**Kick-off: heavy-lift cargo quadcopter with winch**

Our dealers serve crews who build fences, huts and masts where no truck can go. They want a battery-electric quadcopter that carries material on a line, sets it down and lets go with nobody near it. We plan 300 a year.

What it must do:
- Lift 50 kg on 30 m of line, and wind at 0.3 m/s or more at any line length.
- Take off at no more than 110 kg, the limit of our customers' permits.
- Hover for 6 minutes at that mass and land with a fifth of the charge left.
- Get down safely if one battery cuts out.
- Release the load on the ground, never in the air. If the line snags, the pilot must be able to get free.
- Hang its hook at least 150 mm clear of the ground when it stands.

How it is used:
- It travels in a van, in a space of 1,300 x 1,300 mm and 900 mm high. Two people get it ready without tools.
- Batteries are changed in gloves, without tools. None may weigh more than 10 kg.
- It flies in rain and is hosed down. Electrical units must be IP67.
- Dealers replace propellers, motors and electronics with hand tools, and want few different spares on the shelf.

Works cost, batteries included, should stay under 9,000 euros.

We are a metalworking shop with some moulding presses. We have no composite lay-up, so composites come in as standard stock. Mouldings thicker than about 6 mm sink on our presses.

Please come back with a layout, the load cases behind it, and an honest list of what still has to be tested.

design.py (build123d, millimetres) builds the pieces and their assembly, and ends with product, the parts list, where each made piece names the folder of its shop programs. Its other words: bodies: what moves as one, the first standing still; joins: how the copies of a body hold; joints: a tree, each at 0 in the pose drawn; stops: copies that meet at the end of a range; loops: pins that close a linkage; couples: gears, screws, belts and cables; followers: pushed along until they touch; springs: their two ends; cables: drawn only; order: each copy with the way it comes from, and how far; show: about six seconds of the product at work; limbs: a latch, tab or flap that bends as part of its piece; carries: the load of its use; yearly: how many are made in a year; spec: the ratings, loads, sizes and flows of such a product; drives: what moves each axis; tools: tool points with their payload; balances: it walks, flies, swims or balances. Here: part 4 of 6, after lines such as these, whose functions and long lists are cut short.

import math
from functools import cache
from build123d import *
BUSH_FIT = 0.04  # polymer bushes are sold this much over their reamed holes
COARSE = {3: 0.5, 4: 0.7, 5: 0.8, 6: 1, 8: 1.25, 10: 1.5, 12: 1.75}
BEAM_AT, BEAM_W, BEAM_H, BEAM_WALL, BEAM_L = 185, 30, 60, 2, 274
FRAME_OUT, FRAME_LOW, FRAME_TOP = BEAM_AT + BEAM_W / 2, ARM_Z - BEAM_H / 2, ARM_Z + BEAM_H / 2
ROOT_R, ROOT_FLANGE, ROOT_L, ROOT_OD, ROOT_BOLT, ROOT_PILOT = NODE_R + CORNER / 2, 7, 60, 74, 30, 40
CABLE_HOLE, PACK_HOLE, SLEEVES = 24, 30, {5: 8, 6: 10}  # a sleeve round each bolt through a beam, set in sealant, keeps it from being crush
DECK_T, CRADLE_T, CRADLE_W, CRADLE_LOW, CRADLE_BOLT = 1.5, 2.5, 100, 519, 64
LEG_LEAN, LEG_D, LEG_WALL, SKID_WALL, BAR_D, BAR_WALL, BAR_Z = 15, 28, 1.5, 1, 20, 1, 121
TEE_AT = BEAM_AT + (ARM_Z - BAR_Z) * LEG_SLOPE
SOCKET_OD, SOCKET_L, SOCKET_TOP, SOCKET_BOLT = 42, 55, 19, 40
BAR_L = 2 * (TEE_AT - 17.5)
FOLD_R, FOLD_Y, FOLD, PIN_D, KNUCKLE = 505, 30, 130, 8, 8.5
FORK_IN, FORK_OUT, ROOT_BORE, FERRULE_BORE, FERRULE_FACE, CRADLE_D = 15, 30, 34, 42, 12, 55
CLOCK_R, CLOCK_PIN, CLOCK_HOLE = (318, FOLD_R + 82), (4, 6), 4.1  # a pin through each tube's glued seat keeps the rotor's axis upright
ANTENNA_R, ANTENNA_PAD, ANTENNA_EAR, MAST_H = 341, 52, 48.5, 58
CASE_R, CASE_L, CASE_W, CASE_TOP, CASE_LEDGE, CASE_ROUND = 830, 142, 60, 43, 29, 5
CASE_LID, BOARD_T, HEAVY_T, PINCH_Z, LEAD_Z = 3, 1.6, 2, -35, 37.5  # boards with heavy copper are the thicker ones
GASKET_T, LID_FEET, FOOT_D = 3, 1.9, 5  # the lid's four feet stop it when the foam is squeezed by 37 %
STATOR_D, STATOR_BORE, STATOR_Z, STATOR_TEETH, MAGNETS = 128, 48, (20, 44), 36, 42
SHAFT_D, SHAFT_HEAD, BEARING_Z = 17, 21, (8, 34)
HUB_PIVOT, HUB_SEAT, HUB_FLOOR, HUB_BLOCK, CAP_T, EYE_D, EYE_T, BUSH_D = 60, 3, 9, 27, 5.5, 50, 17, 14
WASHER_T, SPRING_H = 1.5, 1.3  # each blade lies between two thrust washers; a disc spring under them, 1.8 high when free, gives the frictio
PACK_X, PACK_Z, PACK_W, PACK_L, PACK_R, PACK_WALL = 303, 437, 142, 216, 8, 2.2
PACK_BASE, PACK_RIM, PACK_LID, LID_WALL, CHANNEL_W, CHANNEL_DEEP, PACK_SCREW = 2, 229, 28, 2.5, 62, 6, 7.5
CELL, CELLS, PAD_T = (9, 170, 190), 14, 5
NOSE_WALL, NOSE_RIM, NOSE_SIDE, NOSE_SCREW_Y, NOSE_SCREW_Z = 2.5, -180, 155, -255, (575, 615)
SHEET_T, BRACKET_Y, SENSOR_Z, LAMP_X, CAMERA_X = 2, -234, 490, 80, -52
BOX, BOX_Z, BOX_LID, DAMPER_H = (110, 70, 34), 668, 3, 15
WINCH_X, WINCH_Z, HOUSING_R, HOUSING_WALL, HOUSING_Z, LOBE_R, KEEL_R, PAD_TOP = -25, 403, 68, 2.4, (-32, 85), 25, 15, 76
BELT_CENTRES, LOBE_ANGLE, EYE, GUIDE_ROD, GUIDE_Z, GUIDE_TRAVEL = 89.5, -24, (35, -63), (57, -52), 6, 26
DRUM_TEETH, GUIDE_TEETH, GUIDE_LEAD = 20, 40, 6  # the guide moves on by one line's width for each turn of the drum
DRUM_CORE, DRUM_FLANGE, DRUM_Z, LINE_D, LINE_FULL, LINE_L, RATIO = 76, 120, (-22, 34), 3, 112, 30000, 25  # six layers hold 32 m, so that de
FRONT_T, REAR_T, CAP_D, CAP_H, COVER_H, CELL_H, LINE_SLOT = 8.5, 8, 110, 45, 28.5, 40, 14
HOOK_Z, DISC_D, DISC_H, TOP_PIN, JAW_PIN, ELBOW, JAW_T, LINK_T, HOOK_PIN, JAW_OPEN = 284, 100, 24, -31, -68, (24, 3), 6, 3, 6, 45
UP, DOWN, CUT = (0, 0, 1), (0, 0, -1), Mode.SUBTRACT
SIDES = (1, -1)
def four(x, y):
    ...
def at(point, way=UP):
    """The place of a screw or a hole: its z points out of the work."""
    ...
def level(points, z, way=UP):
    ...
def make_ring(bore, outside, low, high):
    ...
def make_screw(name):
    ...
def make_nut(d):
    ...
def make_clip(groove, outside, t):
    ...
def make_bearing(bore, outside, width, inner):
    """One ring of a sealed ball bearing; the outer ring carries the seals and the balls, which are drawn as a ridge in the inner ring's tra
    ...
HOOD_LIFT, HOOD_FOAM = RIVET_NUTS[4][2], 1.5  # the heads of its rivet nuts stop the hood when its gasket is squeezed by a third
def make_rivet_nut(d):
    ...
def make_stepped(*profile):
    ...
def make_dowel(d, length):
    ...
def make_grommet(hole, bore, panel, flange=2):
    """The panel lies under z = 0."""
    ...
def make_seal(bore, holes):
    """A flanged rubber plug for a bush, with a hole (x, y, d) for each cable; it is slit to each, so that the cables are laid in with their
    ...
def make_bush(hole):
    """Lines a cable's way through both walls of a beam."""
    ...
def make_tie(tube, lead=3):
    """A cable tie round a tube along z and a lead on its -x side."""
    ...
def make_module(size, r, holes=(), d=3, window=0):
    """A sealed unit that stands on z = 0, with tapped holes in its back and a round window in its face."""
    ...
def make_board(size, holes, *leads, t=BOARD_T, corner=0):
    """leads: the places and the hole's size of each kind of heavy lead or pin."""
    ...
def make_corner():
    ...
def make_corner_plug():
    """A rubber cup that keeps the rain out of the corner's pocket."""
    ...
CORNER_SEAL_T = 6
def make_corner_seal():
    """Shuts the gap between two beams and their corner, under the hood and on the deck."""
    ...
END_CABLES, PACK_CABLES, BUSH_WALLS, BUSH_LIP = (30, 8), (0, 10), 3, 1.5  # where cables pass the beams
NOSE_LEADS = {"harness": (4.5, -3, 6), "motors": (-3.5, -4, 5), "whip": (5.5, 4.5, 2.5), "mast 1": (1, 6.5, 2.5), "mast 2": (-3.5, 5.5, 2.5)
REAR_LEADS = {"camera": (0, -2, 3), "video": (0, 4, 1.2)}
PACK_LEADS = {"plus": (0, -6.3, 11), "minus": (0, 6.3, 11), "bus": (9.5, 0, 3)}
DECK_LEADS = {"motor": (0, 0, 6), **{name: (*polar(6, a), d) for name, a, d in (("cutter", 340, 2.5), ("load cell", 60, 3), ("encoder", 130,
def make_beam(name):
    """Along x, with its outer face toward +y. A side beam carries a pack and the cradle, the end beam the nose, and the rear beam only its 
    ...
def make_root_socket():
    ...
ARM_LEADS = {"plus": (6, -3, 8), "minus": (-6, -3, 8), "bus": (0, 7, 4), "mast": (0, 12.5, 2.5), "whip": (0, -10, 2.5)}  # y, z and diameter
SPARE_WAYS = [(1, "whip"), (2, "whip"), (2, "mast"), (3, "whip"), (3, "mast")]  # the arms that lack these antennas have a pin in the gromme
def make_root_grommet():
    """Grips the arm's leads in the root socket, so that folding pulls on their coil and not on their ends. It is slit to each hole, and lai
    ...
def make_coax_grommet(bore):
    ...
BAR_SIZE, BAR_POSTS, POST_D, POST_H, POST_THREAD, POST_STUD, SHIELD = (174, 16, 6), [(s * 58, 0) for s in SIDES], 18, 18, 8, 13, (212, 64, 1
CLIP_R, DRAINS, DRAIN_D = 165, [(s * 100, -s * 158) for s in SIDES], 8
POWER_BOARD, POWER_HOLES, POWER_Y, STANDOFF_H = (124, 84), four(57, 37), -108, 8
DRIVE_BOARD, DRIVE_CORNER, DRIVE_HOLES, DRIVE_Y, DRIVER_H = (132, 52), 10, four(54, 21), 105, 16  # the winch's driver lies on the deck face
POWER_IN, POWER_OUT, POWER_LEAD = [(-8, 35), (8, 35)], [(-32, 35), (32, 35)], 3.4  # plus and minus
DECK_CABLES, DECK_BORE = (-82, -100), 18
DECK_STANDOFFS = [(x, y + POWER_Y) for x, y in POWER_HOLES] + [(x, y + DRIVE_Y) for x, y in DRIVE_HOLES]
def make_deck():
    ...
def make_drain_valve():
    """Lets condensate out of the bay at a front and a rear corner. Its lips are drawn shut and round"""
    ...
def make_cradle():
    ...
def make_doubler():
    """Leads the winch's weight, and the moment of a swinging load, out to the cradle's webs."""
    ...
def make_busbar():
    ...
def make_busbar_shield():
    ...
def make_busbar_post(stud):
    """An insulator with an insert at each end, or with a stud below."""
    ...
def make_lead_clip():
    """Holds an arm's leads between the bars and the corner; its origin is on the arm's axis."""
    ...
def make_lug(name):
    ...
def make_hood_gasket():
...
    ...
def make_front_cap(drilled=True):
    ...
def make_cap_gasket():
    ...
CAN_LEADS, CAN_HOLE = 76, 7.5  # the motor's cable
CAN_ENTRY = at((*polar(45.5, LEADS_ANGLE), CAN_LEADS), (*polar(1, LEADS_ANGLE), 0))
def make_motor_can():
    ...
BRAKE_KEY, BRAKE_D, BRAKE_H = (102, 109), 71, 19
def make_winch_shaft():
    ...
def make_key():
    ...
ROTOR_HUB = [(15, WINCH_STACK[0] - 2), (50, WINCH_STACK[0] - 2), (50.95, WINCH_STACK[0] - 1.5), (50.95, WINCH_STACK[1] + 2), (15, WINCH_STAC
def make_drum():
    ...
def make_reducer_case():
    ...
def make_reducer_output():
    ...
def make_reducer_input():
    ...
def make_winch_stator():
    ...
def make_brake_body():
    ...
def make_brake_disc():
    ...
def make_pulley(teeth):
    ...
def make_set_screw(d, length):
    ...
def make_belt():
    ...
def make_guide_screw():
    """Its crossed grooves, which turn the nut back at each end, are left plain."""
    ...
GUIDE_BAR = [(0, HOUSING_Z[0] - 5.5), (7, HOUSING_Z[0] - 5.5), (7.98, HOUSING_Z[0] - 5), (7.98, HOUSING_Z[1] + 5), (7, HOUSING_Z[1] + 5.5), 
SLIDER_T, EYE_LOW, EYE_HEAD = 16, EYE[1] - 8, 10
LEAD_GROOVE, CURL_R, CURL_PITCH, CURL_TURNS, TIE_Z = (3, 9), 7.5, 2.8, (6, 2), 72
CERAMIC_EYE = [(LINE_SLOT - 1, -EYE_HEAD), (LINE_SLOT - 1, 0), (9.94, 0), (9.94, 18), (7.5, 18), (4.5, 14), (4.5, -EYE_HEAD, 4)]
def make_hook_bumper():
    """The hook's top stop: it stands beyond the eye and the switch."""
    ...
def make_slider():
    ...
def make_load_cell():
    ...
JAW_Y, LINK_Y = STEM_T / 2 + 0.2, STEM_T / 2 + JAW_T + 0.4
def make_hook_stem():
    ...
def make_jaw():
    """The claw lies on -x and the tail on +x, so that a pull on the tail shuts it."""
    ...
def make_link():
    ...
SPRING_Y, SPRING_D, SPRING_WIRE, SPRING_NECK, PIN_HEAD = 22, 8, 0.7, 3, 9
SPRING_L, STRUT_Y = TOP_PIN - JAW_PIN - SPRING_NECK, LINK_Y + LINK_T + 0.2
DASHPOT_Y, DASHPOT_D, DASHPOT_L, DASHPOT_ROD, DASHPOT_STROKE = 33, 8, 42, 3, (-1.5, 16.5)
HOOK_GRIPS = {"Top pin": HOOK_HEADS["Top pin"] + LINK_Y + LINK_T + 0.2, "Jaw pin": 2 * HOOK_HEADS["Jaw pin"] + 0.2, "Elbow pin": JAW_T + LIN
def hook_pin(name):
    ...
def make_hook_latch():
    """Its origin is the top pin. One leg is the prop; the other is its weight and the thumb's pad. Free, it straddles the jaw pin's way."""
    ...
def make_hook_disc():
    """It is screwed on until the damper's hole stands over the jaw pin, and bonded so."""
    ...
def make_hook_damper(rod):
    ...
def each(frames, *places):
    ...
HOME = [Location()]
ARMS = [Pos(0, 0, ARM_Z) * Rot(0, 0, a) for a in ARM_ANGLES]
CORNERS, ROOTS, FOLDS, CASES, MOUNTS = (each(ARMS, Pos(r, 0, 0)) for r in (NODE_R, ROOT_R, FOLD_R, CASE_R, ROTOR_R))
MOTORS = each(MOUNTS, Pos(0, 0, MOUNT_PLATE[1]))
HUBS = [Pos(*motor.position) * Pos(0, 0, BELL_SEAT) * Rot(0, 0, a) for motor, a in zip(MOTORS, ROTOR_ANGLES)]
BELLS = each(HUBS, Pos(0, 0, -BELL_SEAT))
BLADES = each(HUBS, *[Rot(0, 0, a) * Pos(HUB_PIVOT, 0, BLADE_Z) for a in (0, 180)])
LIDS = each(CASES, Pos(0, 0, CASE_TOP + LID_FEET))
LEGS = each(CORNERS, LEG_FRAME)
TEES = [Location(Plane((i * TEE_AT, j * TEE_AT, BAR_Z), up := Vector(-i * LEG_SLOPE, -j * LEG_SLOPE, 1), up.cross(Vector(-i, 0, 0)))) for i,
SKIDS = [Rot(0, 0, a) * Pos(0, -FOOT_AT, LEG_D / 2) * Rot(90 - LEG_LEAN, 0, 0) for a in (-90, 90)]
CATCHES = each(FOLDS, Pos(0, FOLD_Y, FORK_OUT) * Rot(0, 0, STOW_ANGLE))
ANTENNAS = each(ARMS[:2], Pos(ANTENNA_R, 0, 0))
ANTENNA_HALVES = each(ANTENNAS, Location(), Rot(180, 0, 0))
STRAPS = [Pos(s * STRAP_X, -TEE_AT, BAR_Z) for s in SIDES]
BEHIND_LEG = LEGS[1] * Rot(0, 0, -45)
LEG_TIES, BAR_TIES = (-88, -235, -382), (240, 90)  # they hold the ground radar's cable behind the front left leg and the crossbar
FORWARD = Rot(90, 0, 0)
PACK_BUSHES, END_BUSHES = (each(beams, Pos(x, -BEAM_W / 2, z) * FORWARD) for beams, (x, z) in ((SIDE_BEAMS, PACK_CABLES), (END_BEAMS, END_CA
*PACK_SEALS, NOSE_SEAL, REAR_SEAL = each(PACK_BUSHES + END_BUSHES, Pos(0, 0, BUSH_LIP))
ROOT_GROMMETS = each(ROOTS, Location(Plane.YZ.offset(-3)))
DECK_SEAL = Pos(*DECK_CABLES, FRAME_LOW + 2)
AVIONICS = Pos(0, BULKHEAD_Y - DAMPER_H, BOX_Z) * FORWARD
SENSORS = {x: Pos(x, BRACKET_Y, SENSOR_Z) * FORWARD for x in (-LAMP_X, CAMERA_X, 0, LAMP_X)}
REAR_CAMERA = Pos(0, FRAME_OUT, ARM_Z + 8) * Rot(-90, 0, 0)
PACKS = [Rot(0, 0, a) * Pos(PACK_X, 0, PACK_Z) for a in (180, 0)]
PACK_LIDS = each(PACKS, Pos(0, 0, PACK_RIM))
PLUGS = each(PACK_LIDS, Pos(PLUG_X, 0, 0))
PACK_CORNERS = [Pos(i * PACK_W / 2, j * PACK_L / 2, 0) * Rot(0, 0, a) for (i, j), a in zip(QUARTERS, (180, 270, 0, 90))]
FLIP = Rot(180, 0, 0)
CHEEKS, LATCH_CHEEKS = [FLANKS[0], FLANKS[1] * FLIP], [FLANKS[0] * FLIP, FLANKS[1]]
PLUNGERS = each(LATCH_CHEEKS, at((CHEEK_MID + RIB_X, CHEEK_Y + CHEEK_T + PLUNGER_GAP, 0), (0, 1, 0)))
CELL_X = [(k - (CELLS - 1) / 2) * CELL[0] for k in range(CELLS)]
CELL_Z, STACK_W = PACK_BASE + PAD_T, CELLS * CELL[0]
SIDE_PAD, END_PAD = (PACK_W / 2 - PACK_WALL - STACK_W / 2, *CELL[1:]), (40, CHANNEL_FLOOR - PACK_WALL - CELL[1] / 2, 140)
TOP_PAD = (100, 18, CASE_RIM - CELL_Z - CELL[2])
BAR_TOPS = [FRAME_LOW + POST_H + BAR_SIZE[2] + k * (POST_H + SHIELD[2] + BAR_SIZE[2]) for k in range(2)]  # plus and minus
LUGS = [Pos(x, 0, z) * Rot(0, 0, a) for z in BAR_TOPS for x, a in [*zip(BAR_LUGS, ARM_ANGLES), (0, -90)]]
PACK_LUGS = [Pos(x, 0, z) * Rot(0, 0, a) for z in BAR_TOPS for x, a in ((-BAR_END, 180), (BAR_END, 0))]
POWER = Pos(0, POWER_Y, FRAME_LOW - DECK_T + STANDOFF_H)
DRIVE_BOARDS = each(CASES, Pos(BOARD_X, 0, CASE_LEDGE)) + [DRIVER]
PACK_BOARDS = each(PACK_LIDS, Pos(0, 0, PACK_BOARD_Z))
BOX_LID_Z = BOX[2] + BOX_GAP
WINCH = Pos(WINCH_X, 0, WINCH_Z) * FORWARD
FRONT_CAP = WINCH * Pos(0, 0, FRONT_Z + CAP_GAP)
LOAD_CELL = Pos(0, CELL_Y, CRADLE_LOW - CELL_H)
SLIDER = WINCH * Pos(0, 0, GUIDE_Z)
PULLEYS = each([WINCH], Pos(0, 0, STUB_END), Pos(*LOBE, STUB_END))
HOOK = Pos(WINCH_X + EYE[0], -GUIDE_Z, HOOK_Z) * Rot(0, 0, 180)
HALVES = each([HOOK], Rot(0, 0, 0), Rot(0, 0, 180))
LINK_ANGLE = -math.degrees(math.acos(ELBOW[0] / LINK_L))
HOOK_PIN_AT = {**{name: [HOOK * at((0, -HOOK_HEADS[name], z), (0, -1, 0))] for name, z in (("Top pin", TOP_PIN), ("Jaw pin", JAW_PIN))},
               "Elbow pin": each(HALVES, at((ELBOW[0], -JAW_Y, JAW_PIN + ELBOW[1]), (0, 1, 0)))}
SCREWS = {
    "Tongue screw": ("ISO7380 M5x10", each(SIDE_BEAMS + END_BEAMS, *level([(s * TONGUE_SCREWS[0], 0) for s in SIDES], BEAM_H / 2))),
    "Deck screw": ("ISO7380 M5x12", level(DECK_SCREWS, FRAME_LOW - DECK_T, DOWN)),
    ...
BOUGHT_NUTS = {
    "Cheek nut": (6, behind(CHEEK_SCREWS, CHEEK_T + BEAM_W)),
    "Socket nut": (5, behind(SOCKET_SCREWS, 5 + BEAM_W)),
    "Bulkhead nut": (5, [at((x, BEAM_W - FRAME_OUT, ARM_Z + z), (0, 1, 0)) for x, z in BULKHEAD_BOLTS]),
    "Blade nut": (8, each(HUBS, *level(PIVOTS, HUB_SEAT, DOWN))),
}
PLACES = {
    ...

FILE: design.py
    "Cable bush": END_BUSHES, "Pack bush": PACK_BUSHES, "Nose seal": [NOSE_SEAL], "Rear seal": [REAR_SEAL], "Pack seal": PACK_SEALS, "Deck seal": [DECK_SEAL],
    "Corner seal": each(CORNERS, Pos(0, 0, -BEAM_H / 2), Pos(0, 0, BEAM_H / 2 - CORNER_SEAL_T)), "Hood gasket": [Pos(0, 0, FRAME_TOP + (HOOD_LIFT - HOOD_FOAM) / 2)],
    "Doubler": [Pos(0, 0, CRADLE_LOW + CRADLE_T)],
    "Busbar post": level(BAR_POSTS, FRAME_LOW), "Plus busbar": [Pos(0, 0, BAR_TOPS[0] - BAR_SIZE[2])], "Minus busbar": [Pos(0, 0, BAR_TOPS[1] - BAR_SIZE[2])], "Cable lug": LUGS, "Pack lug": PACK_LUGS,
    "Busbar spacer": [p for z in BAR_TOPS for p in level(BAR_POSTS, z)], "Busbar shield": [Pos(0, 0, z + POST_H) for z in BAR_TOPS], "Lead clip": each(ARMS, Pos(CLIP_R, 0, 0)),
    "Standoff": level(DECK_STANDOFFS[:4], FRAME_LOW - DECK_T), "Driver standoff": level(DECK_STANDOFFS[4:], FRAME_LOW - DECK_T), "Power board": [POWER],
    **dict.fromkeys(("Controller board", "Supply socket", "Supply plug", "Phase socket", "Phase plug"), DRIVE_BOARDS),
    "Nose shell": HOME, "Bulkhead": HOME, "Sensor bracket": HOME, "Clinch nut": [at((s * (NOSE_TAB - SHEET_T), NOSE_SCREW_Y, z), (-s, 0, 0)) for s in SIDES for z in NOSE_SCREW_Z],
    "Damper": each([AVIONICS], *level(DAMPERS, -DAMPER_H)), "Avionics box": [AVIONICS], "Box seal": [AVIONICS * Pos(0, COMB[2] - BOX[1] / 2, COMB_Z) * FORWARD],
    "Box gasket": [AVIONICS * Pos(0, 0, BOX[2] + (BOX_GAP - BOX_GASKET) / 2)], "Breather": [AVIONICS * Pos(*BREATHER, BOX_LID_Z + BOX_LID)],
    "Avionics lid": [AVIONICS * Pos(0, 0, BOX_LID_Z)], "Flight board": [AVIONICS * Pos(0, 0, BOX_LEDGE)],
    "Radio": [Pos(-92, BULKHEAD_Y, BOX_Z) * FORWARD], "Satellite receiver": [Pos(92, BULKHEAD_Y, BOX_Z) * FORWARD],
    "Forward radar": [SENSORS[0]], "Front camera": [SENSORS[CAMERA_X]], "Rear camera": [REAR_CAMERA], "Floodlight": [SENSORS[-LAMP_X], SENSORS[LAMP_X]],
    "Antenna clamp": ANTENNA_HALVES, "Antenna mast": each(ANTENNAS, Pos(0, 0, ANTENNA_PAD)), "Satellite antenna": each(ANTENNAS, Pos(0, 0, ANTENNA_PAD + MAST_H)),
    "Whip antenna": [CASES[0] * at((WHIP_AT, 0, -33), DOWN)],
    "Leg socket": LEGS, "Leg": each(LEGS, Pos(0, 0, -SOCKET_TOP)), "Crossbar": [at((0, s * TEE_AT, BAR_Z), (1, 0, 0)) for s in (-1, 1)],
    "Skid": SKIDS, "Splice": TEES, "Tee half": TEES, "Tee back half": TEES,
    "Radar strap": STRAPS, "Ground radar": [Pos(0, -TEE_AT, BAR_Z - BAR_D / 2) * FLIP],
    "Leg tie": each([BEHIND_LEG], *[Pos(0, 0, z) for z in LEG_TIES]), "Bar tie": [Location(Plane((x, -TEE_AT, BAR_Z), (0, -1, 0), (1, 0, 0))) for x in BAR_TIES],
    "Root grommet": ROOT_GROMMETS, "Blanking pin": [ROOT_GROMMETS[k] * Pos(*ARM_LEADS[lead][:2], -1.5) for k, lead in SPARE_WAYS],
    "Coax grommet": each(ARMS[:2], Pos(ANTENNA_R, 0, ROOT_OD / 2)), "Blind grommet": each(ARMS[2:], Pos(ANTENNA_R, 0, ROOT_OD / 2)),
    "Inner tube": ARMS, "Outer tube": ARMS, "Inner ferrule": FOLDS, "Outer ferrule": FOLDS, "Lock collar": FOLDS, "Fold bush": each(FOLDS, Pos(0, FOLD_Y, 0)),
    "Clock pin": each(ARMS, Pos(CLOCK_R[0], 0, ROOT_OD / 2 - CLOCK_PIN[1]), Pos(CLOCK_R[1], 0, CRADLE_D / 2 - CLOCK_PIN[1] - 0.1)),
    "Stow catch": CATCHES, "Stow stud": each(CATCHES, Pos(STOW_R, 0, 0)),
    "Fold pin": each(FOLDS, Pos(0, FOLD_Y, FORK_OUT + CATCH_T)), "Fold clip": each(FOLDS, Pos(0, FOLD_Y, -FORK_OUT - 1.1) * Rot(0, 0, -90)),
    "Bridge pad": each(CASES, Pos(BRIDGE_X, 0, BOARD_TOP + (BRIDGE_GAP - BRIDGE_PAD[2]) / 2)), "Supply seal": each(CASES, Pos(0, 0, SUPPLY_SEAL[0])),
    "Controller case": CASES, "Thermal pad": each(CASES, Pos(THERMAL_X, 0, CASE_LEDGE - (THERMAL_GAP + THERMAL_PAD[2]) / 2)), "Controller gasket": each(CASES, Pos(0, 0, CASE_TOP + (LID_FEET - GASKET_T) / 2)), "Controller lid": LIDS,
    "Lead carrier": CASES, "Lead saddle": each(CASES, Pos(SADDLE_X, 0, CARRIER_TOP)),
    "Red lens": each(LIDS[:2], Pos(LENS_X, 0, CASE_LID)), "Green lens": each(LIDS[2:], Pos(LENS_X, 0, CASE_LID)),
    "Motor mount": MOUNTS, "Clamp cap": MOUNTS, "Lead cover": MOTORS, "Window pod half": MOUNTS, "Plain pod half": MOUNTS, "Pod grille": each(MOUNTS, Pos(GRILLE_X, 0, GRILLE_Z)),
    "Motor base": MOTORS, "Stator": MOTORS, "Winding": each(MOTORS, at((0, 0, STATOR_Z[0]), DOWN), Pos(0, 0, STATOR_Z[1])),
    "Motor bearing outer": each(MOTORS, *[Pos(0, 0, z) for z in BEARING_Z]), "Motor bearing inner": each(MOTORS, *[Pos(0, 0, z) for z in BEARING_Z]),
    "Wave spring": each(MOTORS, Pos(0, 0, BEARING_Z[1] - WAVE_GAP)), "Bell": BELLS, "Magnet ring": BELLS, "Motor shaft": BELLS, "Bearing spacer": BELLS, "Retainer": BELLS,
    "Hub": HUBS, "Hub cap": each(HUBS, Pos(0, 0, CAP_Z)), "Blade bush": each(BLADES, Pos(0, 0, HUB_FLOOR - BLADE_Z)), "Disc spring": each(BLADES, Pos(0, 0, HUB_FLOOR - BLADE_Z)),
    "Blade sleeve": BLADES, "Blade washer": each(BLADES, Pos(0, 0, -EYE_T / 2 - WASHER_T), Pos(0, 0, EYE_T / 2)),
    **dict.fromkeys(("Clockwise blade", "Clockwise core"), BLADES[:2] + BLADES[4:6]), **dict.fromkeys(("Anticlockwise blade", "Anticlockwise core"), BLADES[2:4] + BLADES[6:]),
    "Pack button": each(PACK_LIDS, Pos(*BUTTON, PACK_LID)), "Button nut": each(PACK_LIDS, at((*BUTTON, PACK_LID - LID_WALL), DOWN)), "Pack handle": each(PACK_LIDS, Pos(0, 0, PACK_LID)),
    "Pack fuse": each(PACKS, Pos(CELL_X[0], -45, CELL_Z + CELL[2] + 8)), "Thermistor": each(PACKS, Pos(CELL_X[CELLS // 2], 0, CELL_Z + CELL[2])),
    "Pack case": PACKS, "Pack base": PACKS, "Pack lid": PACK_LIDS, "Pack plug": PLUGS, "Pack socket": PLUGS, "Pole ring": each(PLUGS, Pos(0, 0, POLE_RING_Z)), "Pack board": PACK_BOARDS,
    "Heat plate": each(PACKS, Pos(0, 0, CASE_RIM)), "Board nut": each(PACK_LIDS, *level(PACK_HOLES, 0)), "Switch pad": each(PACK_LIDS, Pos(*SWITCH_AT, (PACK_BOARD_Z - SWITCH_PAD[2]) / 2)),
    "Pack buffer": each(PACKS, *[Pos(BUFFER_X, s * BUFFER_Y, CHEEK_TOP) for s in (-1, 1)]), "Vent strip": each(PACKS, Pos(PACK_W / 2 - 0.5 - VENT_STRIP[0] / 2, 0, -VENT_STRIP[2])),
    "End pad": each(PACKS, *[Pos(CHANNEL_W / 2 - END_PAD[0] / 2, s * (CELL[1] + END_PAD[1]) / 2, CELL_Z + 25) for s in SIDES]),
    "Top pad": each(PACKS, *[Pos(0, s * (CELL[1] - TOP_PAD[1]) / 2, CELL_Z + CELL[2]) for s in SIDES]),
    "Foot guard": each(PACKS, *PACK_CORNERS), "Head guard": each(each(PACK_LIDS, *PACK_CORNERS), Pos(0, 0, PACK_LID) * Rot(0, 0, 90) * FLIP),
    "Cell": each(PACKS, *[Pos(x, 0, CELL_Z) for x in CELL_X]),
    "Cell link": each(PACKS, *[Pos(x + CELL[0] / 2, 45 * (-1) ** k, CELL_Z + CELL[2] + 8) for k, x in enumerate(CELL_X[:-1])]),
    "Floor pad": each(PACKS, Pos(0, 0, PACK_BASE)), "Side pad": each(PACKS, *[Pos(s * (STACK_W + SIDE_PAD[0]) / 2, 0, CELL_Z) for s in SIDES]),
    "Pack cheek": CHEEKS, "Latch cheek": LATCH_CHEEKS, "Plunger nut": each(PLUNGERS, Pos(0, 0, -PLUNGER_GAP)), "Plunger body": PLUNGERS, "Plunger pin": PLUNGERS,
    "Load cell": [LOAD_CELL], "Drum bearing outer": [WINCH * Pos(0, 0, DRUM_Z[1] - 4)], "Drum bearing inner": [WINCH * Pos(0, 0, DRUM_Z[1] - 4)],
    "Stub bearing outer": [WINCH * Pos(0, 0, HOUSING_Z[0] - 7)], "Stub bearing inner": [WINCH * Pos(0, 0, HOUSING_Z[0] - 7)],
    "Rotor bearing outer": each([WINCH], Pos(0, 0, 45), Pos(0, 0, CAN_Z)), "Rotor bearing inner": each([WINCH], Pos(0, 0, 45), Pos(0, 0, CAN_Z)),
    **{name: [WINCH] for name in ("Winch housing", "Front plate", "Rear plate", "Rear cover", "Motor can", "Winch stator", "Winch magnets", "Rotor hub", "Winch shaft", "Brake key",
                                  "Reducer case", "Reducer output", "Reducer input", "Drum", "Wound line", "Hook bumper")},
    "Dowel sleeve": each([WINCH], *[p for z in HOUSING_Z for p in level(DOWEL_PORTS, z)]), "Can grommet": [WINCH * CAN_ENTRY],
    **{name: [WINCH * Pos(0, 0, FRONT_Z)] for name in ("Brake body", "Brake disc")},
    "Front cap": [FRONT_CAP], "Cap gasket": [WINCH * Pos(0, 0, FRONT_Z + (CAP_GAP - CAP_GASKET) / 2)], "Cable grommet": [FRONT_CAP * CAP_ENTRY, WINCH * at((*ENCODER_HOLE, REAR_Z - COVER_H), DOWN)],
    "Cutter tie": [WINCH * Pos(*GUIDE_ROD, TIE_Z) * Rot(0, 0, -90)],
    "Winch grommet": [WINCH * LEADS_ENTRY], "Drum pulley": PULLEYS[:1], "Guide pulley": PULLEYS[1:], "Belt": PULLEYS[:1], "Encoder magnet": PULLEYS[:1], "Encoder": [WINCH * Pos(0, 0, REAR_Z - COVER_H + 2.5)],
    "Guide screw": [WINCH * Pos(*LOBE, 0)], "Guide bush": each([WINCH], Pos(*LOBE, HOUSING_Z[1]) * FLIP, Pos(*LOBE, HOUSING_Z[0])), "Guide bar": [WINCH * Pos(*GUIDE_ROD, 0)],
    "Slider": [SLIDER], "Guide nut": [SLIDER * Pos(*LOBE, 0)], "Line cutter": [SLIDER * at((EYE[0], EYE_LOW, 0), (0, 1, 0))],
    "Hook switch": [WINCH * Rot(0, 0, KEEL_ANGLE) * Location(Plane((HOUSING_R, 22, GUIDE_Z), (0, 1, 0), (1, 0, 0)))],
    "Hook spring": [HOOK * Pos(0, -SPRING_Y, JAW_PIN + SPRING_NECK / 2)], "Hook disc": [HOOK], "Hook stem": [HOOK], "Jaw": each(HALVES, Pos(0, -JAW_Y, JAW_PIN) * FORWARD),
    "Link": each(HALVES, Pos(0, -LINK_Y, TOP_PIN) * FORWARD * Rot(0, 0, LINK_ANGLE)), **HOOK_PIN_AT,
    "Hook latch": [HOOK * Pos(0, -STRUT_Y, TOP_PIN) * FORWARD], **dict.fromkeys(("Hook damper", "Hook damper rod"), [HOOK * Pos(0, -DASHPOT_Y, 0)]),
    "Hook clip": [p * Pos(0, 0, -HOOK_GRIPS[name] - 0.7) for name, places in HOOK_PIN_AT.items() for p in places],
    **{name: places for name, (_, places) in {**SCREWS, **BOUGHT_NUTS}.items()},
}


def placed(name, piece):
    return [place * piece for place in PLACES[name]]


def screws(name):
    return placed(name, make_screw(SCREWS[name][0]))


def nuts(name):
    return placed(name, make_nut(BOUGHT_NUTS[name][0]))


if __name__ == "__main__":
    assembly = Compound(children=[
        *placed("Corner", make_corner()),  # Corner
        *placed("Corner plug", make_corner_plug()),  # Corner plug
        *placed("Corner seal", make_corner_seal()),  # Corner seal
        *placed("Side beam", make_beam("Side beam")),  # Side beam
        *placed("End beam", make_beam("End beam")),  # End beam
        *placed("Rear beam", make_beam("Rear beam")),  # Rear beam
        *placed("Root socket", make_root_socket()),  # Root socket
        *placed("Deck", make_deck()),  # Deck
        *placed("Drain valve", make_drain_valve()),  # Drain valve
        *placed("Rivet nut", make_rivet_nut(6)),  # Rivet nut
        *placed("Hood nut", make_rivet_nut(4)),  # Hood nut
        *placed("Cradle", make_cradle()),  # Cradle
        *placed("Doubler", make_doubler()),  # Doubler
        *placed("Hood", make_hood()),  # Hood
        *placed("Hood gasket", make_hood_gasket()),  # Hood gasket
        *placed("Deck grommet", make_stepped((DECK_BORE, 2), (30, 2), (30, 0), (CABLE_HOLE, 0), (CABLE_HOLE, -DECK_T), (26.5, -DECK_T), (23, -4), (DECK_BORE, -4))),  # Deck grommet
        *placed("Deck seal", make_seal(DECK_BORE, DECK_LEADS.values())),  # Deck seal
        *placed("Cheek sleeve", make_ring(6.4, SLEEVES[6], BEAM_WALL - BEAM_W, 0)),  # Cheek sleeve
        *placed("Beam sleeve", make_ring(5.3, SLEEVES[5], BEAM_WALL - BEAM_W, 0)),  # Beam sleeve
        *placed("Cable bush", make_bush(CABLE_HOLE)),  # Cable bush
        *placed("Pack bush", make_bush(PACK_HOLE)),  # Pack bush
        *placed("Nose seal", make_seal(CABLE_HOLE - BUSH_WALLS, NOSE_LEADS.values())),  # Nose seal
        *placed("Rear seal", make_seal(CABLE_HOLE - BUSH_WALLS, REAR_LEADS.values())),  # Rear seal
        *placed("Pack seal", make_seal(PACK_HOLE - BUSH_WALLS, PACK_LEADS.values())),  # Pack seal
        *placed("Busbar post", make_busbar_post(False)),  # Busbar post
        *placed("Busbar spacer", make_busbar_post(True)),  # Busbar spacer
        *placed("Plus busbar", make_busbar()),  # Plus busbar
        *placed("Minus busbar", make_busbar()),  # Minus busbar
        *placed("Busbar shield", make_busbar_shield()),  # Busbar shield
        *placed("Lead clip", make_lead_clip()),  # Lead clip
        *placed("Cable lug", make_lug("Cable lug")),  # Cable lug

        *placed("Pack lug", make_lug("Pack lug")),  # Pack lug
        *placed("Standoff", make_ring(3, 4.2, 0, STANDOFF_H)),  # Standoff
        *placed("Driver standoff", make_ring(3, 4.2, 0, DRIVER_H)),  # Driver standoff
        *placed("Power board", make_board(POWER_BOARD, POWER_HOLES, (POWER_IN + POWER_OUT, POWER_LEAD))),  # Power board
        *placed("Controller board", make_controller_board()),  # Controller board
        *placed("Supply socket", make_supply_socket()),  # Supply socket
        *placed("Supply plug", make_supply_plug()),  # Supply plug
        *placed("Phase socket", make_phase_socket()),  # Phase socket
        *placed("Phase plug", make_phase_plug()),  # Phase plug
        *placed("Nose shell", make_nose()),  # Nose shell
        *placed("Bulkhead", make_bulkhead()),  # Bulkhead
        *placed("Sensor bracket", make_sensor_bracket()),  # Sensor bracket
        *placed("Clinch nut", make_stepped((4, -0.9), (5.4, -0.9), (5.4, 0), (7.9, 0), (7.9, 2), (4, 2))),  # Clinch nut
        *placed("Damper", make_stepped((4, 0), (15, 0), (15, DAMPER_H), (4, DAMPER_H), (4, DAMPER_H - 4.5), (0, DAMPER_H - 4.5), (0, 4.5), (4, 4.5))),  # Damper
        *placed("Avionics box", make_avionics_box()),  # Avionics box
        *placed("Box seal", make_box_seal()),  # Box seal
        *placed("Box gasket", make_box_gasket()),  # Box gasket
        *placed("Breather", make_stepped((0, 0), (12, 0), (12, 0.3), (0, 0.3))),  # Breather
        *placed("Avionics lid", make_avionics_lid()),  # Avionics lid
        *placed("Flight board", make_board(FLIGHT_BOARD, FLIGHT_HOLES)),  # Flight board
        *placed("Radio", make_module((54, 56, 20), 4)),  # Radio
        *placed("Satellite receiver", make_module((54, 56, 14), 4)),  # Satellite receiver
        *placed("Forward radar", make_forward_radar()),  # Forward radar
        *placed("Front camera", make_module((22, 26, 24), 3, EYE_SCREWS, window=14)),  # Front camera
        *placed("Rear camera", make_module((28, 26, 24), 3, window=14)),  # Rear camera
        *placed("Floodlight", make_module((30, 28, 26), 5, EYE_SCREWS, window=20)),  # Floodlight
        *placed("Antenna clamp", make_antenna_clamp()),  # Antenna clamp
        *placed("Antenna mast", make_stepped(*MAST)),  # Antenna mast
        *placed("Satellite antenna", make_stepped((0, -ANTENNA_STUD), (8, -ANTENNA_STUD), (8, 0), (21, 0), (21, 39, 2), (0, 39))),  # Satellite antenna
        *placed("Whip antenna", make_stepped((0, -7), (8, -7), (8, 0), (15, 0), (15, 12), (6, 26), (6, 48), (11, 70), (11, 112, 4), (0, 112))),  # Whip antenna
        *placed("Leg socket", make_leg_socket()),  # Leg socket
        *placed("Leg", make_leg()),  # Leg
        *placed("Crossbar", make_ring(BAR_D - 2 * BAR_WALL, BAR_D, -BAR_L / 2, BAR_L / 2)),  # Crossbar
        *placed("Skid", make_skid()),  # Skid
        *placed("Splice", make_splice()),  # Splice
        *placed("Tee half", make_tee(1)),  # Tee half
        *placed("Tee back half", make_tee(-1)),  # Tee back half
        *placed("Radar strap", make_radar_strap()),  # Radar strap
        *placed("Ground radar", make_module(GROUND_RADAR, 8, four(STRAP_X, STRAP_SCREW), 4)),  # Ground radar
        *placed("Leg tie", make_tie(LEG_D)),  # Leg tie
        *placed("Bar tie", make_tie(BAR_D)),  # Bar tie
        *placed("Root grommet", make_root_grommet()),  # Root grommet
        *placed("Blanking pin", make_stepped((0, -1), (4.5, -1), (4.5, 0), (2.8, 0), (2.8, 5), (2, 5.5), (0, 5.5))),  # Blanking pin
        *placed("Coax grommet", make_coax_grommet(ARM_LEADS["mast"][2])),  # Coax grommet
        *placed("Blind grommet", make_coax_grommet(0)),  # Blind grommet
        *placed("Inner tube", make_inner_tube()),  # Inner tube
        *placed("Outer tube", make_outer_tube()),  # Outer tube
        *placed("Inner ferrule", make_inner_ferrule()),  # Inner ferrule
        *placed("Outer ferrule", make_outer_ferrule()),  # Outer ferrule
        *placed("Lock collar", make_collar()),  # Lock collar
        *placed("Fold bush", make_ring(PIN_D, PIN_D + 2 + BUSH_FIT, -LUG_H, LUG_H)),  # Fold bush
        *placed("Fold pin", make_stepped(*FOLD_PIN)),  # Fold pin
        *placed("Fold clip", make_clip(7, 14, 0.9)),  # Fold clip
        *placed("Stow catch", make_stow_catch()),  # Stow catch
        *placed("Stow stud", make_stepped((0, -STUD_L), (STOW_STUD, -STUD_L, 0.8), (STOW_STUD, 0), (0, 0))),  # Stow stud
        *placed("Clock pin", make_dowel(*CLOCK_PIN)),  # Clock pin
        *placed("Controller case", make_controller_case()),  # Controller case
        *placed("Thermal pad", make_pad(THERMAL_PAD, 5.5)),  # Thermal pad
        *placed("Bridge pad", make_pad(BRIDGE_PAD, 3)),  # Bridge pad
        *placed("Supply seal", make_supply_seal()),  # Supply seal
        *placed("Lead carrier", make_lead_carrier()),  # Lead carrier
        *placed("Lead saddle", make_lead_saddle()),  # Lead saddle
        *placed("Controller gasket", make_controller_gasket()),  # Controller gasket
        *placed("Controller lid", make_controller_lid()),  # Controller lid
        *placed("Red lens", make_lens()),  # Red lens
        *placed("Green lens", make_lens()),  # Green lens
        *placed("Motor mount", make_motor_mount()),  # Motor mount
        *placed("Clamp cap", make_clamp_cap()),  # Clamp cap
        *placed("Lead cover", make_lead_cover()),  # Lead cover
        *placed("Window pod half", make_pod(1)),  # Window pod half
        *placed("Plain pod half", make_pod(-1)),  # Plain pod half
        *placed("Pod grille", make_pod_grille()),  # Pod grille
        *placed("Motor base", make_motor_base()),  # Motor base
        *placed("Stator", make_stator()),  # Stator
        *placed("Winding", make_winding()),  # Winding
        *placed("Motor bearing outer", make_bearing(SHAFT_D, BEARING_OD, BEARING_W, False)),  # Motor bearing outer
        *placed("Motor bearing inner", make_bearing(SHAFT_D, BEARING_OD, BEARING_W, True)),  # Motor bearing inner
        *placed("Wave spring", make_wave_spring()),  # Wave spring
        *placed("Bell", make_bell()),  # Bell
        *placed("Magnet ring", make_magnet_ring()),  # Magnet ring
        *placed("Motor shaft", make_stepped(*MOTOR_SHAFT)),  # Motor shaft
        *placed("Bearing spacer", make_stepped(*SPACER)),  # Bearing spacer
        *placed("Retainer", make_stepped(*RETAINER)),  # Retainer
        *placed("Hub", make_hub()),  # Hub
        *placed("Hub cap", make_hub_cap()),  # Hub cap
        *placed("Blade bush", make_stepped(*BLADE_BUSH)),  # Blade bush
        *placed("Blade sleeve", make_stepped(*BLADE_SLEEVE)),  # Blade sleeve
        *placed("Blade washer", make_ring(BUSH_D + 0.1, 26, 0, WASHER_T)),  # Blade washer
        *placed("Disc spring", make_stepped((28, 0), (28, 0.8), (14.2, SPRING_H), (14.2, SPRING_H - 0.8))),  # Disc spring
        *placed("Anticlockwise blade", make_blade(1)),  # Anticlockwise blade
        *placed("Clockwise blade", make_blade(-1)),  # Clockwise blade
        *placed("Anticlockwise core", make_blade_core(1)),  # Anticlockwise core
        *placed("Clockwise core", make_blade_core(-1)),  # Clockwise core
        *placed("Pack case", make_pack_case()),  # Pack case
        *placed("Pack base", make_pack_base()),  # Pack base
        *placed("Pack lid", make_pack_lid()),  # Pack lid
        *placed("Pack plug", make_pack_plug()),  # Pack plug
        *placed("Pack socket", make_pack_socket()),  # Pack socket
        *placed("Pole ring", make_pole_ring()),  # Pole ring
        *placed("Pack board", make_board(PACK_BOARD, PACK_HOLES, (PACK_TABS + PACK_POLES, PACK_LEAD), t=HEAVY_T)),  # Pack board
        *placed("Heat plate", make_heat_plate()),  # Heat plate
        *placed("Board nut", make_stepped((3, -0.9), (4.2, -0.9), (4.2, 0), (6.3, 0), (6.3, PACK_BOARD_Z), (3, PACK_BOARD_Z))),  # Board nut
        *placed("Switch pad", make_pad(SWITCH_PAD)),  # Switch pad
        *placed("Vent strip", make_pad(VENT_STRIP, 3)),  # Vent strip
        *placed("Pack buffer", make_pack_buffer()),  # Pack buffer
        *placed("Pack button", make_stepped((0, -16), (BUTTON_D, -16), (BUTTON_D, 0), (15, 0), (14, 1.5), (9, 1.5), (9, 1), (0, 1))),  # Pack button
        *placed("Button nut", make_thin_nut(BUTTON_D, 14, 2.5)),  # Button nut
        *placed("Pack handle", make_handle()),  # Pack handle
        *placed("Pack fuse", make_pack_fuse()),  # Pack fuse
        *placed("Thermistor", make_pad((4, 12, 1.5))),  # Thermistor
        *placed("Foot guard", make_guard(*GUARDS["foot"])),  # Foot guard
        *placed("Head guard", make_guard(*GUARDS["head"])),  # Head guard
        *placed("Cell", make_cell()),  # Cell
        *placed("Cell link", make_pad((CELL[0] + 3, 30, 1))),  # Cell link
        *placed("Floor pad", make_pad((STACK_W, CELL[1], PAD_T))),  # Floor pad
        *placed("Side pad", make_pad(SIDE_PAD)),  # Side pad
        *placed("End pad", make_pad(END_PAD)),  # End pad
        *placed("Top pad", make_pad(TOP_PAD)),  # Top pad
        *placed("Pack cheek", make_cheek(False)),  # Pack cheek
        *placed("Latch cheek", make_cheek(True)),  # Latch cheek
        *placed("Plunger nut", make_thin_nut(10, 16, 5)),  # Plunger nut
        *placed("Plunger body", make_plunger_body()),  # Plunger body
        *placed("Plunger pin", make_stepped((0, -22), (4.97, -22, 1), (4.97, 6), (13, 6), (13, 16), (21, 20), (21, 26, 2), (0, 26))),  # Plunger pin
        *placed("Load cell", make_load_cell()),  # Load cell
        *placed("Winch housing", make_winch_housing()),  # Winch housing
        *placed("Dowel sleeve", make_ring(4.3, DOWEL[0], -DOWEL[1] / 2, DOWEL[1] / 2)),  # Dowel sleeve
        *placed("Hook bumper", make_hook_bumper()),  # Hook bumper
        *placed("Front plate", make_front_plate()),  # Front plate
        *placed("Rear plate", make_rear_plate()),  # Rear plate
        *placed("Rear cover", make_rear_cover()),  # Rear cover
        *placed("Front cap", make_front_cap()),  # Front cap
        *placed("Cap gasket", make_cap_gasket()),  # Cap gasket
        *placed("Cable grommet", make_grommet(GROMMET_HOLE + 0.6, 3, CAP_WALL_T, 1.5)),  # Cable grommet
        *placed("Motor can", make_motor_can()),  # Motor can
        *placed("Can grommet", make_stepped((6, 1), (8.8, 1), (8.8, 0), (CAN_HOLE + 0.2, 0), (CAN_HOLE + 0.2, -3), (6, -3))),  # Can grommet
        *placed("Winch stator", make_winch_stator()),  # Winch stator
        *placed("Winch magnets", make_ring(51, 61.8, WINCH_STACK[0] - 2, WINCH_STACK[1] + 2)),  # Winch magnets
        *placed("Rotor hub", make_stepped(*ROTOR_HUB)),  # Rotor hub
        *placed("Winch shaft", make_winch_shaft()),  # Winch shaft
        *placed("Rotor bearing outer", make_bearing(12, 24, 6, False)),  # Rotor bearing outer
        *placed("Rotor bearing inner", make_bearing(12, 24, 6, True)),  # Rotor bearing inner
        *placed("Brake key", make_key()),  # Brake key
        *placed("Brake body", make_brake_body()),  # Brake body
        *placed("Brake disc", make_brake_disc()),  # Brake disc
        *placed("Reducer case", make_reducer_case()),  # Reducer case
        *placed("Reducer output", make_reducer_output()),  # Reducer output
        *placed("Reducer input", make_reducer_input()),  # Reducer input
        *placed("Drum", make_drum()),  # Drum
        *placed("Wound line", make_ring(DRUM_CORE, LINE_FULL, *DRUM_Z)),  # Wound line
        *placed("Drum bearing outer", make_bearing(50, 65, 7, False)),  # Drum bearing outer
        *placed("Drum bearing inner", make_bearing(50, 65, 7, True)),  # Drum bearing inner
        *placed("Stub bearing outer", make_bearing(15, 28, 7, False)),  # Stub bearing outer
        *placed("Stub bearing inner", make_bearing(15, 28, 7, True)),  # Stub bearing inner
        *placed("Drum pulley", make_pulley(DRUM_TEETH)),  # Drum pulley
        *placed("Guide pulley", make_pulley(GUIDE_TEETH)),  # Guide pulley
        *placed("Belt", make_belt()),  # Belt
        *placed("Encoder magnet", make_stepped((0, 0), (4, 0), (4, 2), (0, 2))),  # Encoder magnet
        *placed("Encoder", make_module((22, 22, 3.5), 2)),  # Encoder
        *placed("Guide screw", make_guide_screw()),  # Guide screw
        *placed("Guide bush", make_stepped((10, -7), (12 + BUSH_FIT, -7), (12 + BUSH_FIT, 0), (18, 0), (18, 1), (10, 1))),  # Guide bush
        *placed("Guide bar", make_stepped(*GUIDE_BAR)),  # Guide bar
        *placed("Slider", make_slider()),  # Slider
        *placed("Guide nut", make_ring(12.1, 19.94, -SLIDER_T / 2, SLIDER_T / 2)),  # Guide nut
        *placed("Line cutter", make_stepped(*CERAMIC_EYE)),  # Line cutter
        *placed("Cutter tie", make_tie(8, DECK_LEADS["cutter"][2])),  # Cutter tie
        *placed("Winch grommet", make_grommet(LEADS_HOLE, 10, HOUSING_WALL)),  # Winch grommet
        *placed("Hook switch", make_module((20, 32, 8), 2)),  # Hook switch
        *placed("Hook disc", make_hook_disc()),  # Hook disc
        *placed("Hook latch", make_hook_latch()),  # Hook latch
        *placed("Hook damper", make_hook_damper(False)),  # Hook damper
        *placed("Hook damper rod", make_hook_damper(True)),  # Hook damper rod
        *placed("Hook stem", make_hook_stem()),  # Hook stem
        *placed("Jaw", make_jaw()),  # Jaw
        *placed("Link", make_link()),  # Link
        *placed("Top pin", make_stepped(*hook_pin("Top pin"))),  # Top pin
        *placed("Jaw pin", make_stepped(*hook_pin("Jaw pin"))),  # Jaw pin
        *placed("Elbow pin", make_stepped(*hook_pin("Elbow pin"))),  # Elbow pin
        *placed("Hook spring", make_ring(SPRING_D - 2 * SPRING_WIRE, SPRING_D, 0, SPRING_L)),  # Hook spring
        *placed("Hook clip", make_clip(4, 9, 0.7)),  # Hook clip
        *placed("Drum set screw", make_set_screw(3, 4)),  # Drum set screw
        *placed("Guide set screw", make_set_screw(5, 8)),  # Guide set screw
        *screws("Tongue screw"),  # Tongue screw
        *screws("Deck screw"),  # Deck screw
        *screws("Root bolt"),  # Root bolt
        *screws("Leg socket screw"),  # Leg socket screw
        *screws("Leg bolt"),  # Leg bolt
        *screws("Tee screw"),  # Tee screw
        *screws("Splice screw"),  # Splice screw
        *screws("Strap screw"),  # Strap screw
        *screws("Cradle bolt"),  # Cradle bolt
        *screws("Load cell top bolt"),  # Load cell top bolt
        *screws("Doubler screw"),  # Doubler screw
        *screws("Load cell foot bolt"),  # Load cell foot bolt
        *screws("Cheek bolt"),  # Cheek bolt
        *screws("Socket bolt"),  # Socket bolt
        *screws("Bulkhead bolt"),  # Bulkhead bolt
        *screws("Hood screw"),  # Hood screw
        *screws("Nose screw"),  # Nose screw
        *screws("Post screw"),  # Post screw
        *screws("Busbar screw"),  # Busbar screw
        *screws("Lug screw"),  # Lug screw
        *screws("Deck board screw"),  # Deck board screw
        *screws("Damper screw"),  # Damper screw
        *screws("Flight board screw"),  # Flight board screw
        *screws("Avionics lid screw"),  # Avionics lid screw
        *screws("Sensor screw"),  # Sensor screw
        *screws("Antenna bolt"),  # Antenna bolt
        *screws("Ferrule screw"),  # Ferrule screw
        *screws("Catch screw"),  # Catch screw
        *screws("Case pinch screw"),  # Case pinch screw
        *screws("Controller board screw"),  # Controller board screw
        *screws("Carrier screw"),  # Carrier screw
        *screws("Saddle screw"),  # Saddle screw
        *screws("Supply plug screw"),  # Supply plug screw
        *screws("Controller lid screw"),  # Controller lid screw
        *screws("Mount pinch screw"),  # Mount pinch screw
        *screws("Band pinch screw"),  # Band pinch screw
        *screws("Mount lock screw"),  # Mount lock screw
        *screws("Motor bolt"),  # Motor bolt
        *screws("Lead cover screw"),  # Lead cover screw
        *screws("Pod screw"),  # Pod screw
        *screws("Retainer screw"),  # Retainer screw
        *screws("Hub bolt"),  # Hub bolt
        *screws("Blade bolt"),  # Blade bolt
        *screws("Pack screw"),  # Pack screw
        *screws("Heat plate screw"),  # Heat plate screw
        *screws("Pack board screw"),  # Pack board screw
        *screws("Handle screw"),  # Handle screw
        *screws("Plug screw"),  # Plug screw
        *screws("Reducer screw"),  # Reducer screw
        *screws("Can screw"),  # Can screw
        *screws("Brake screw"),  # Brake screw
        *screws("Cap screw"),  # Cap screw
        *screws("Drum screw"),  # Drum screw
        *screws("Front plate screw"),  # Front plate screw
        *screws("Rear cover screw"),  # Rear cover screw
        *nuts("Cheek nut"),  # Cheek nut
        *nuts("Socket nut"),  # Socket nut
        *nuts("Bulkhead nut"),  # Bulkhead nut
        *nuts("Blade nut"),  # Blade nut
    ])


# ---------------------------------------------------------------- pieces
AL, PROFILE, SHEET, STEEL, STAINLESS = "aluminium 6061-T6", "aluminium 6063-T6", "aluminium 5052-H32", "alloy steel 42CrMo4", "stainless steel 304"
NYLON, BLADE_NYLON = "PA6-GF30", "PA6-CF30"
BLACK, DARK, PALE, GREY, PLASTIC = "black anodised", "#2b2c2f plastic", "#c9cacb plastic", "#a3a7b5 plastic", "black plastic"
MADE = {
    **{name: (AL, BLACK) for name in ("Corner", "Side beam", "End beam", "Root socket", "Leg socket", "Leg", "Crossbar", "Inner ferrule", "Outer ferrule", "Lock collar", "Controller lid",
                                      "Motor base", "Bell", "Hub", "Hub cap", "Avionics box", "Front plate", "Rear plate", "Motor can", "Slider", "Hook disc", "Antenna clamp", "Radar strap",
                                      "Doubler", "Splice", "Heat plate")},
    **{name: (PROFILE, BLACK) for name in ("Controller case", "Motor mount", "Lead cover", "Pack cheek", "Latch cheek", "Winch housing")},
    **{name: (SHEET, BLACK) for name in ("Deck", "Cradle", "Bulkhead", "Sensor bracket", "Avionics lid")},
    **{name: ("stainless steel 303", "stainless steel") for name in ("Fold pin", "Blade bush", "Retainer", "Top pin", "Jaw pin", "Elbow pin")},
    **{name: (NYLON, PLASTIC) for name in ("Tee half", "Tee back half")},
    **{name: (BLADE_NYLON, PLASTIC) for name in ("Anticlockwise blade", "Clockwise blade", "Anticlockwise core", "Clockwise core")},
    **{name: ("rubber EPDM", "black rubber") for name in ("Corner plug", "Root grommet", "Supply seal", "Foot guard", "Head guard", "Corner seal", "Nose seal", "Rear seal", "Pack seal", "Deck seal",
                                                          "Box seal", "Box gasket", "Pack buffer", "Hook bumper")},
    **{name: ("FR4", "green") for name in ("Power board", "Controller board", "Flight board", "Pack board")},
    **{name: ("structural steel S355", "blackened steel") for name in ("Jaw", "Link")},
    "Skid": (STAINLESS, "#141416 paint"), "Hook stem": ("aluminium 7075-T6", BLACK), "Drum": ("aluminium 7075-T6", "aluminium"), "Rotor hub": (AL, "aluminium"), "Bearing spacer": (AL, "aluminium"),
    "Motor shaft": (STEEL, "steel"), "Winch shaft": (STEEL, "steel"), "Plus busbar": ("copper", "tin"), "Minus busbar": ("copper", "tin"),
    "Hood": ("ASA", DARK), "Nose shell": ("PC-ABS", GREY), "Window pod half": ("PC-ABS", PALE), "Plain pod half": ("PC-ABS", PALE), "Pack lid": ("PC-ABS V0", GREY),
    "Red lens": ("PC", "#ff3b30 plastic"), "Green lens": ("PC", "#2fe07a plastic"), "Pack case": (PROFILE, "#8f929d paint"), "Pack base": (SHEET, "#8f929d paint"),
    "Antenna mast": ("acetal (POM)", PLASTIC), "Controller gasket": ("foam", "black foam"), "Front cap": ("PC-ABS", PLASTIC), "Rear cover": ("PC-ABS", PLASTIC),
    "Hood gasket": ("foam", "black foam"), "Clamp cap": ("rubber EPDM", PALE), "Stow catch": ("stainless spring steel 301", "stainless steel"), "Hook spring": (STAINLESS, "stainless steel"),
    "Rear beam": (AL, BLACK), "Lead carrier": (NYLON, PLASTIC), "Busbar shield": ("PC V0", PLASTIC), "Blade sleeve": ("aluminium 7075-T6", BLACK), "Cap gasket": ("rubber EPDM", "black rubber"),
    "Hook latch": (STAINLESS, "stainless steel"), "Pod grille": ("PC", PLASTIC),
}
SHARED = {"Red lens": "lens", "Green lens": "lens", "Plus busbar": "busbar", "Minus busbar": "busbar"}
PIECES = {name: {"folder": SHARED.get(name, name.lower().replace(" ", "_")), "material": material, "finish": finish} for name, (material, finish) in MADE.items()}
PIECES |= {name: {"bought": size, "finish": "blackened steel"} for name, (size, _) in SCREWS.items()}
PIECES |= {name: {"bought": f"ISO7040 M{d}", "finish": "blackened steel"} for name, (d, _) in BOUGHT_NUTS.items()}
PIECES |= {name: {"bought": size} for name, size in {
    "Standoff": f"STANDOFF M3x{STANDOFF_H}", "Driver standoff": f"STANDOFF M3x{DRIVER_H}", "Clinch nut": "CLINCH M4", "Board nut": "CLINCH M3", "Clock pin": "ISO2338 {}x{}".format(*CLOCK_PIN),
    "Fold clip": "DIN6799 7", "Hook clip": "DIN6799 4", "Encoder magnet": "MAGNET 4x2", "Plunger nut": "ISO4035 M10x1",
    **{f"{name} bearing {part}": f"BEARING {size}" for name, size in (("Motor", 6003), ("Rotor", 6901), ("Stub", 6902)) for part in ("outer", "inner")}}.items()}


def thread(d, start, end, male=False, pitch=None):
    return {"male": male, "d": d, "pitch": pitch or COARSE[d], "from": list(start), "to": list(end)}


def tapped(d, points, z0, z1):
    return [thread(d, (x, y, z0), (x, y, z1)) for x, y in points]


def buy(name, sold_as, material, finish, grams, threads=()):
    PIECES[name] = {"bought": sold_as, "material": material, "finish": finish, "grams": grams} | ({"threads": list(threads)} if threads else {})


OUTRUNNER = "frameless outrunner motor kit 128 x 24, 36 slots, 42 poles, 68 rpm/V, 52 V, 10 kW peak"
WINCH_MOTOR = "frameless brushless motor kit 85 x 13, 48 V, 1.4 N m, 3.9 N m peak, 2400 rpm, Hall sensors"
REDUCER = f"planetary gearbox 60, ratio {RATIO}, flange output, 40 N m, 64 N m peak"
BRAKE = f"slim spring-applied servo brake 3.2 N m, 12 V 10 W, bore 10, {BRAKE_D} x {BRAKE_H}"
GUIDE = f"self-reversing lead screw 12 x {GUIDE_LEAD}, stroke {2 * GUIDE_TRAVEL}, with pawl nut"
PLUNGER = "index plunger M10x1, pin 5, travel 5, rounded pin, spring return"
OIL_DAMPER = "sealed miniature oil damper 8 x 42, stroke 18, 5 N at 3 mm/s, spring return 0.4 N"
THIN = "thin section bearing 50 x 65 x 7, radial, 6.1 kN"
buy("Inner tube", "carbon fibre tube 68 x 64, cut and drilled", "carbon fibre", "#1c1c1e plastic", 110)
buy("Outer tube", "carbon fibre tube 50 x 46, cut and drilled", "carbon fibre", "#1c1c1e plastic", 300)
buy("Rivet nut", "blind rivet nut M6, flat head, sheet 0.5-3, steel", "zinc steel", "zinc steel", 4.28, tapped(6, [(0, 0)], -7.5, -14))
buy("Hood nut", "blind rivet nut M4, flat head, sheet 0.5-3, steel", "zinc steel", "zinc steel", 1.4, tapped(4, [(0, 0)], -5.5, -10))
buy("Cheek sleeve", "spacer sleeve 6.4 x 10 x 28", "aluminium", "aluminium", 3.5)
buy("Beam sleeve", "spacer sleeve 5.3 x 8 x 28", "aluminium", "aluminium", 2.1)
buy("Can grommet", "rubber sleeve grommet 7.5 x 3, bore 6", "rubber", "black rubber", 0.1)
buy("Breather", "adhesive membrane vent 12, IP67", "polyester-backed membrane", "white", 0.05)
buy("Vent strip", "adhesive vent and burst membrane 18 x 164, IP67, opens at 0.2 bar", "polyester-backed membrane", DARK, 1.5)
buy("Dowel sleeve", "hollow dowel 6 x 4.3 x 7", "stainless steel", "stainless steel", 0.75)
buy("Stow stud", "weld pin 4 x 4.7, rounded end", STAINLESS, "stainless steel", 0.45)
buy("Wave spring", "wave spring washer 29 x 34.5 x 0.4, free height 3, 120 N at 1.5", "stainless spring steel 301", "stainless steel", 0.9)
buy("Deck grommet", "rubber grommet for a 24 mm hole, bore 18", "rubber", "black rubber", 2)
buy("Winch grommet", "rubber grommet for a 14 mm hole, bore 10", "rubber", "black rubber", 1.1)
buy("Cable grommet", "sealing grommet for a 6 mm hole and a 3 mm cable, IP67", "rubber EPDM", "black rubber", 0.3)
buy("Cutter tie", "cable tie 3.6 x 140, nylon, 180 N", "pa66", PLASTIC, 0.7)
buy("Coax grommet", "rubber sleeve grommet 5.5 x 5, bore 2.5", "rubber", "black rubber", 0.2)
buy("Blind grommet", "rubber blanking plug 5.5 x 5", "rubber", "black rubber", 0.2)
buy("Blanking pin", "sealing pin for a 2.5 mm cable way", "PA6", "white", 0.05)
buy("Drain valve", "snap-in duckbill drain valve for an 8 mm hole, opens at 1 mbar, shuts against outside water", "silicone", "black rubber", 0.6)
buy("Lead clip", "adhesive stand-off cable clip, 22 high, with a locking strap", "pa66", PLASTIC, 3)
buy("Leg tie", "cable tie 3.6 x 140, nylon, 180 N", "pa66", PLASTIC, 0.7)
buy("Bar tie", "cable tie 3.6 x 140, nylon, 180 N", "pa66", PLASTIC, 0.7)
buy("Cable bush", "cable bush 24 x 30, bore 21", "PA6", PLASTIC, 4)
buy("Pack bush", "cable bush 30 x 30, bore 27", "PA6", PLASTIC, 5)
buy("Busbar post", "standoff insulator 18 x 18, M6, 500 V", "polyester", "#8a2a1e plastic", 11, tapped(6, [(0, 0)], 0, 7) + tapped(6, [(0, 0)], POST_H, POST_H - POST_THREAD))
buy("Busbar spacer", "standoff insulator 18 x 18, M6 insert and M6 x 13 stud, 500 V", "polyester", "#8a2a1e plastic", 14,
    [thread(6, (0, 0, 0), (0, 0, -POST_STUD), True), *tapped(6, [(0, 0)], POST_H, POST_H - POST_THREAD)])
buy("Cable lug", "crimp cable lug 16 mm2, M6", "copper", "tin", 7)
buy("Pack lug", "crimp cable lug 35 mm2, M6", "copper", "tin", 15)
buy("Supply socket", "keyed board socket, 2 poles 130 A, 200 A for 30 s, and 4 signal contacts", "PBT-GF30 V0", PLASTIC, 13)
buy("Supply plug", "keyed right-angle blind-mating crimp plug, 2 poles 16 mm2, 130 A, 200 A for 30 s, 4 signal contacts, two M3 inserts", "PBT-GF30 V0", PLASTIC, 19,
    tapped(3, SUPPLY_SCREWS, SUPPLY_BACK, SUPPLY_BACK + 7))
buy("Lead saddle", "rubber-lined cable saddle 17 x 10, screws 28 apart", "aluminium, lined with rubber", PLASTIC, 2.5)
buy("Phase socket", "keyed right-angle board socket, 3 poles 130 A, 250 A for 30 s, IP67", "PBT-GF30 V0", PLASTIC, 13)
buy("Phase plug", "keyed crimp plug, 3 poles 10 mm2, 130 A, 250 A for 30 s, IP67", "PBT-GF30 V0", PLASTIC, 13)
buy("Damper", "silicone damper 15 x 15, two M4 inserts", "silicone", "#3a6fb0 plastic", 5, tapped(4, [(0, 0)], 0, 4.5) + tapped(4, [(0, 0)], DAMPER_H, DAMPER_H - 4.5))
buy("Radio", "2.4 GHz video and control radio with network modem, 12 V 8 W, IP67", "aluminium", "aluminium", 85)
buy("Satellite receiver", "dual-antenna RTK receiver, CAN, 12 V 2 W, IP67", "aluminium", "aluminium", 50)
buy("Forward radar", "4D radar 77 GHz, CAN, 12 V 5 W, IP67", "PBT", DARK, 150, tapped(3, RADAR_SCREWS, 0, 8))
buy("Ground radar", "terrain radar 24 GHz, CAN, 12 V 3 W, IP67", "PBT", "#3c3d40 plastic", 140, tapped(4, four(STRAP_X, STRAP_SCREW), 0, 8))
buy("Front camera", "pilot camera 720p 140 deg, 12 V 1 W, IP67", "aluminium", PLASTIC, 22, tapped(3, EYE_SCREWS, 0, 8))
buy("Rear camera", "pilot camera 720p 140 deg, adhesive mount, 12 V 1 W, IP67", "aluminium", PLASTIC, 25)
buy("Floodlight", "LED floodlight 12 V 6 W, IP67", "aluminium", "#77787c paint", 35, tapped(3, EYE_SCREWS, 0, 8))
buy("Satellite antenna", "helical GNSS antenna 21 x 39, M8 stud", "ASA", PLASTIC, 18, [thread(8, (0, 0, 0), (0, 0, -ANTENNA_STUD), True)])

buy("Whip antenna", "whip antenna 2.4 GHz, M8 stud", "ASA", PLASTIC, 14, [thread(8, (0, 0, 0), (0, 0, -7), True)])
buy("Fold bush", "plain polymer bush 8 x 10 x 30", "acetal (POM)", "#d8c25a plastic", 1.2)
buy("Thermal pad", "die-cut insulating thermal gap pad 72 x 50 x 1.5, 5 kV, one side adhesive", "acrylic rubber", "#6f8fc0 plastic", 12)
buy("Bridge pad", "die-cut soft thermal gap pad 15 x 48 x 3, one side adhesive", "acrylic rubber", "#6f8fc0 plastic", 5)
buy("Switch pad", "die-cut thermal gap pad 36 x 86 x 2, one side adhesive", "acrylic rubber", "#6f8fc0 plastic", 14)
buy("Stator", OUTRUNNER, "laminated silicon steel", "steel", 850)
buy("Winding", OUTRUNNER, "copper, potted", "copper", 160)
buy("Magnet ring", OUTRUNNER, "steel ring with neodymium magnets", "nickel", 400)
buy("Blade washer", "thrust washer 14 x 26 x 1.5, PTFE on a steel back", "steel with a PTFE lining", "zinc steel", 4.2)
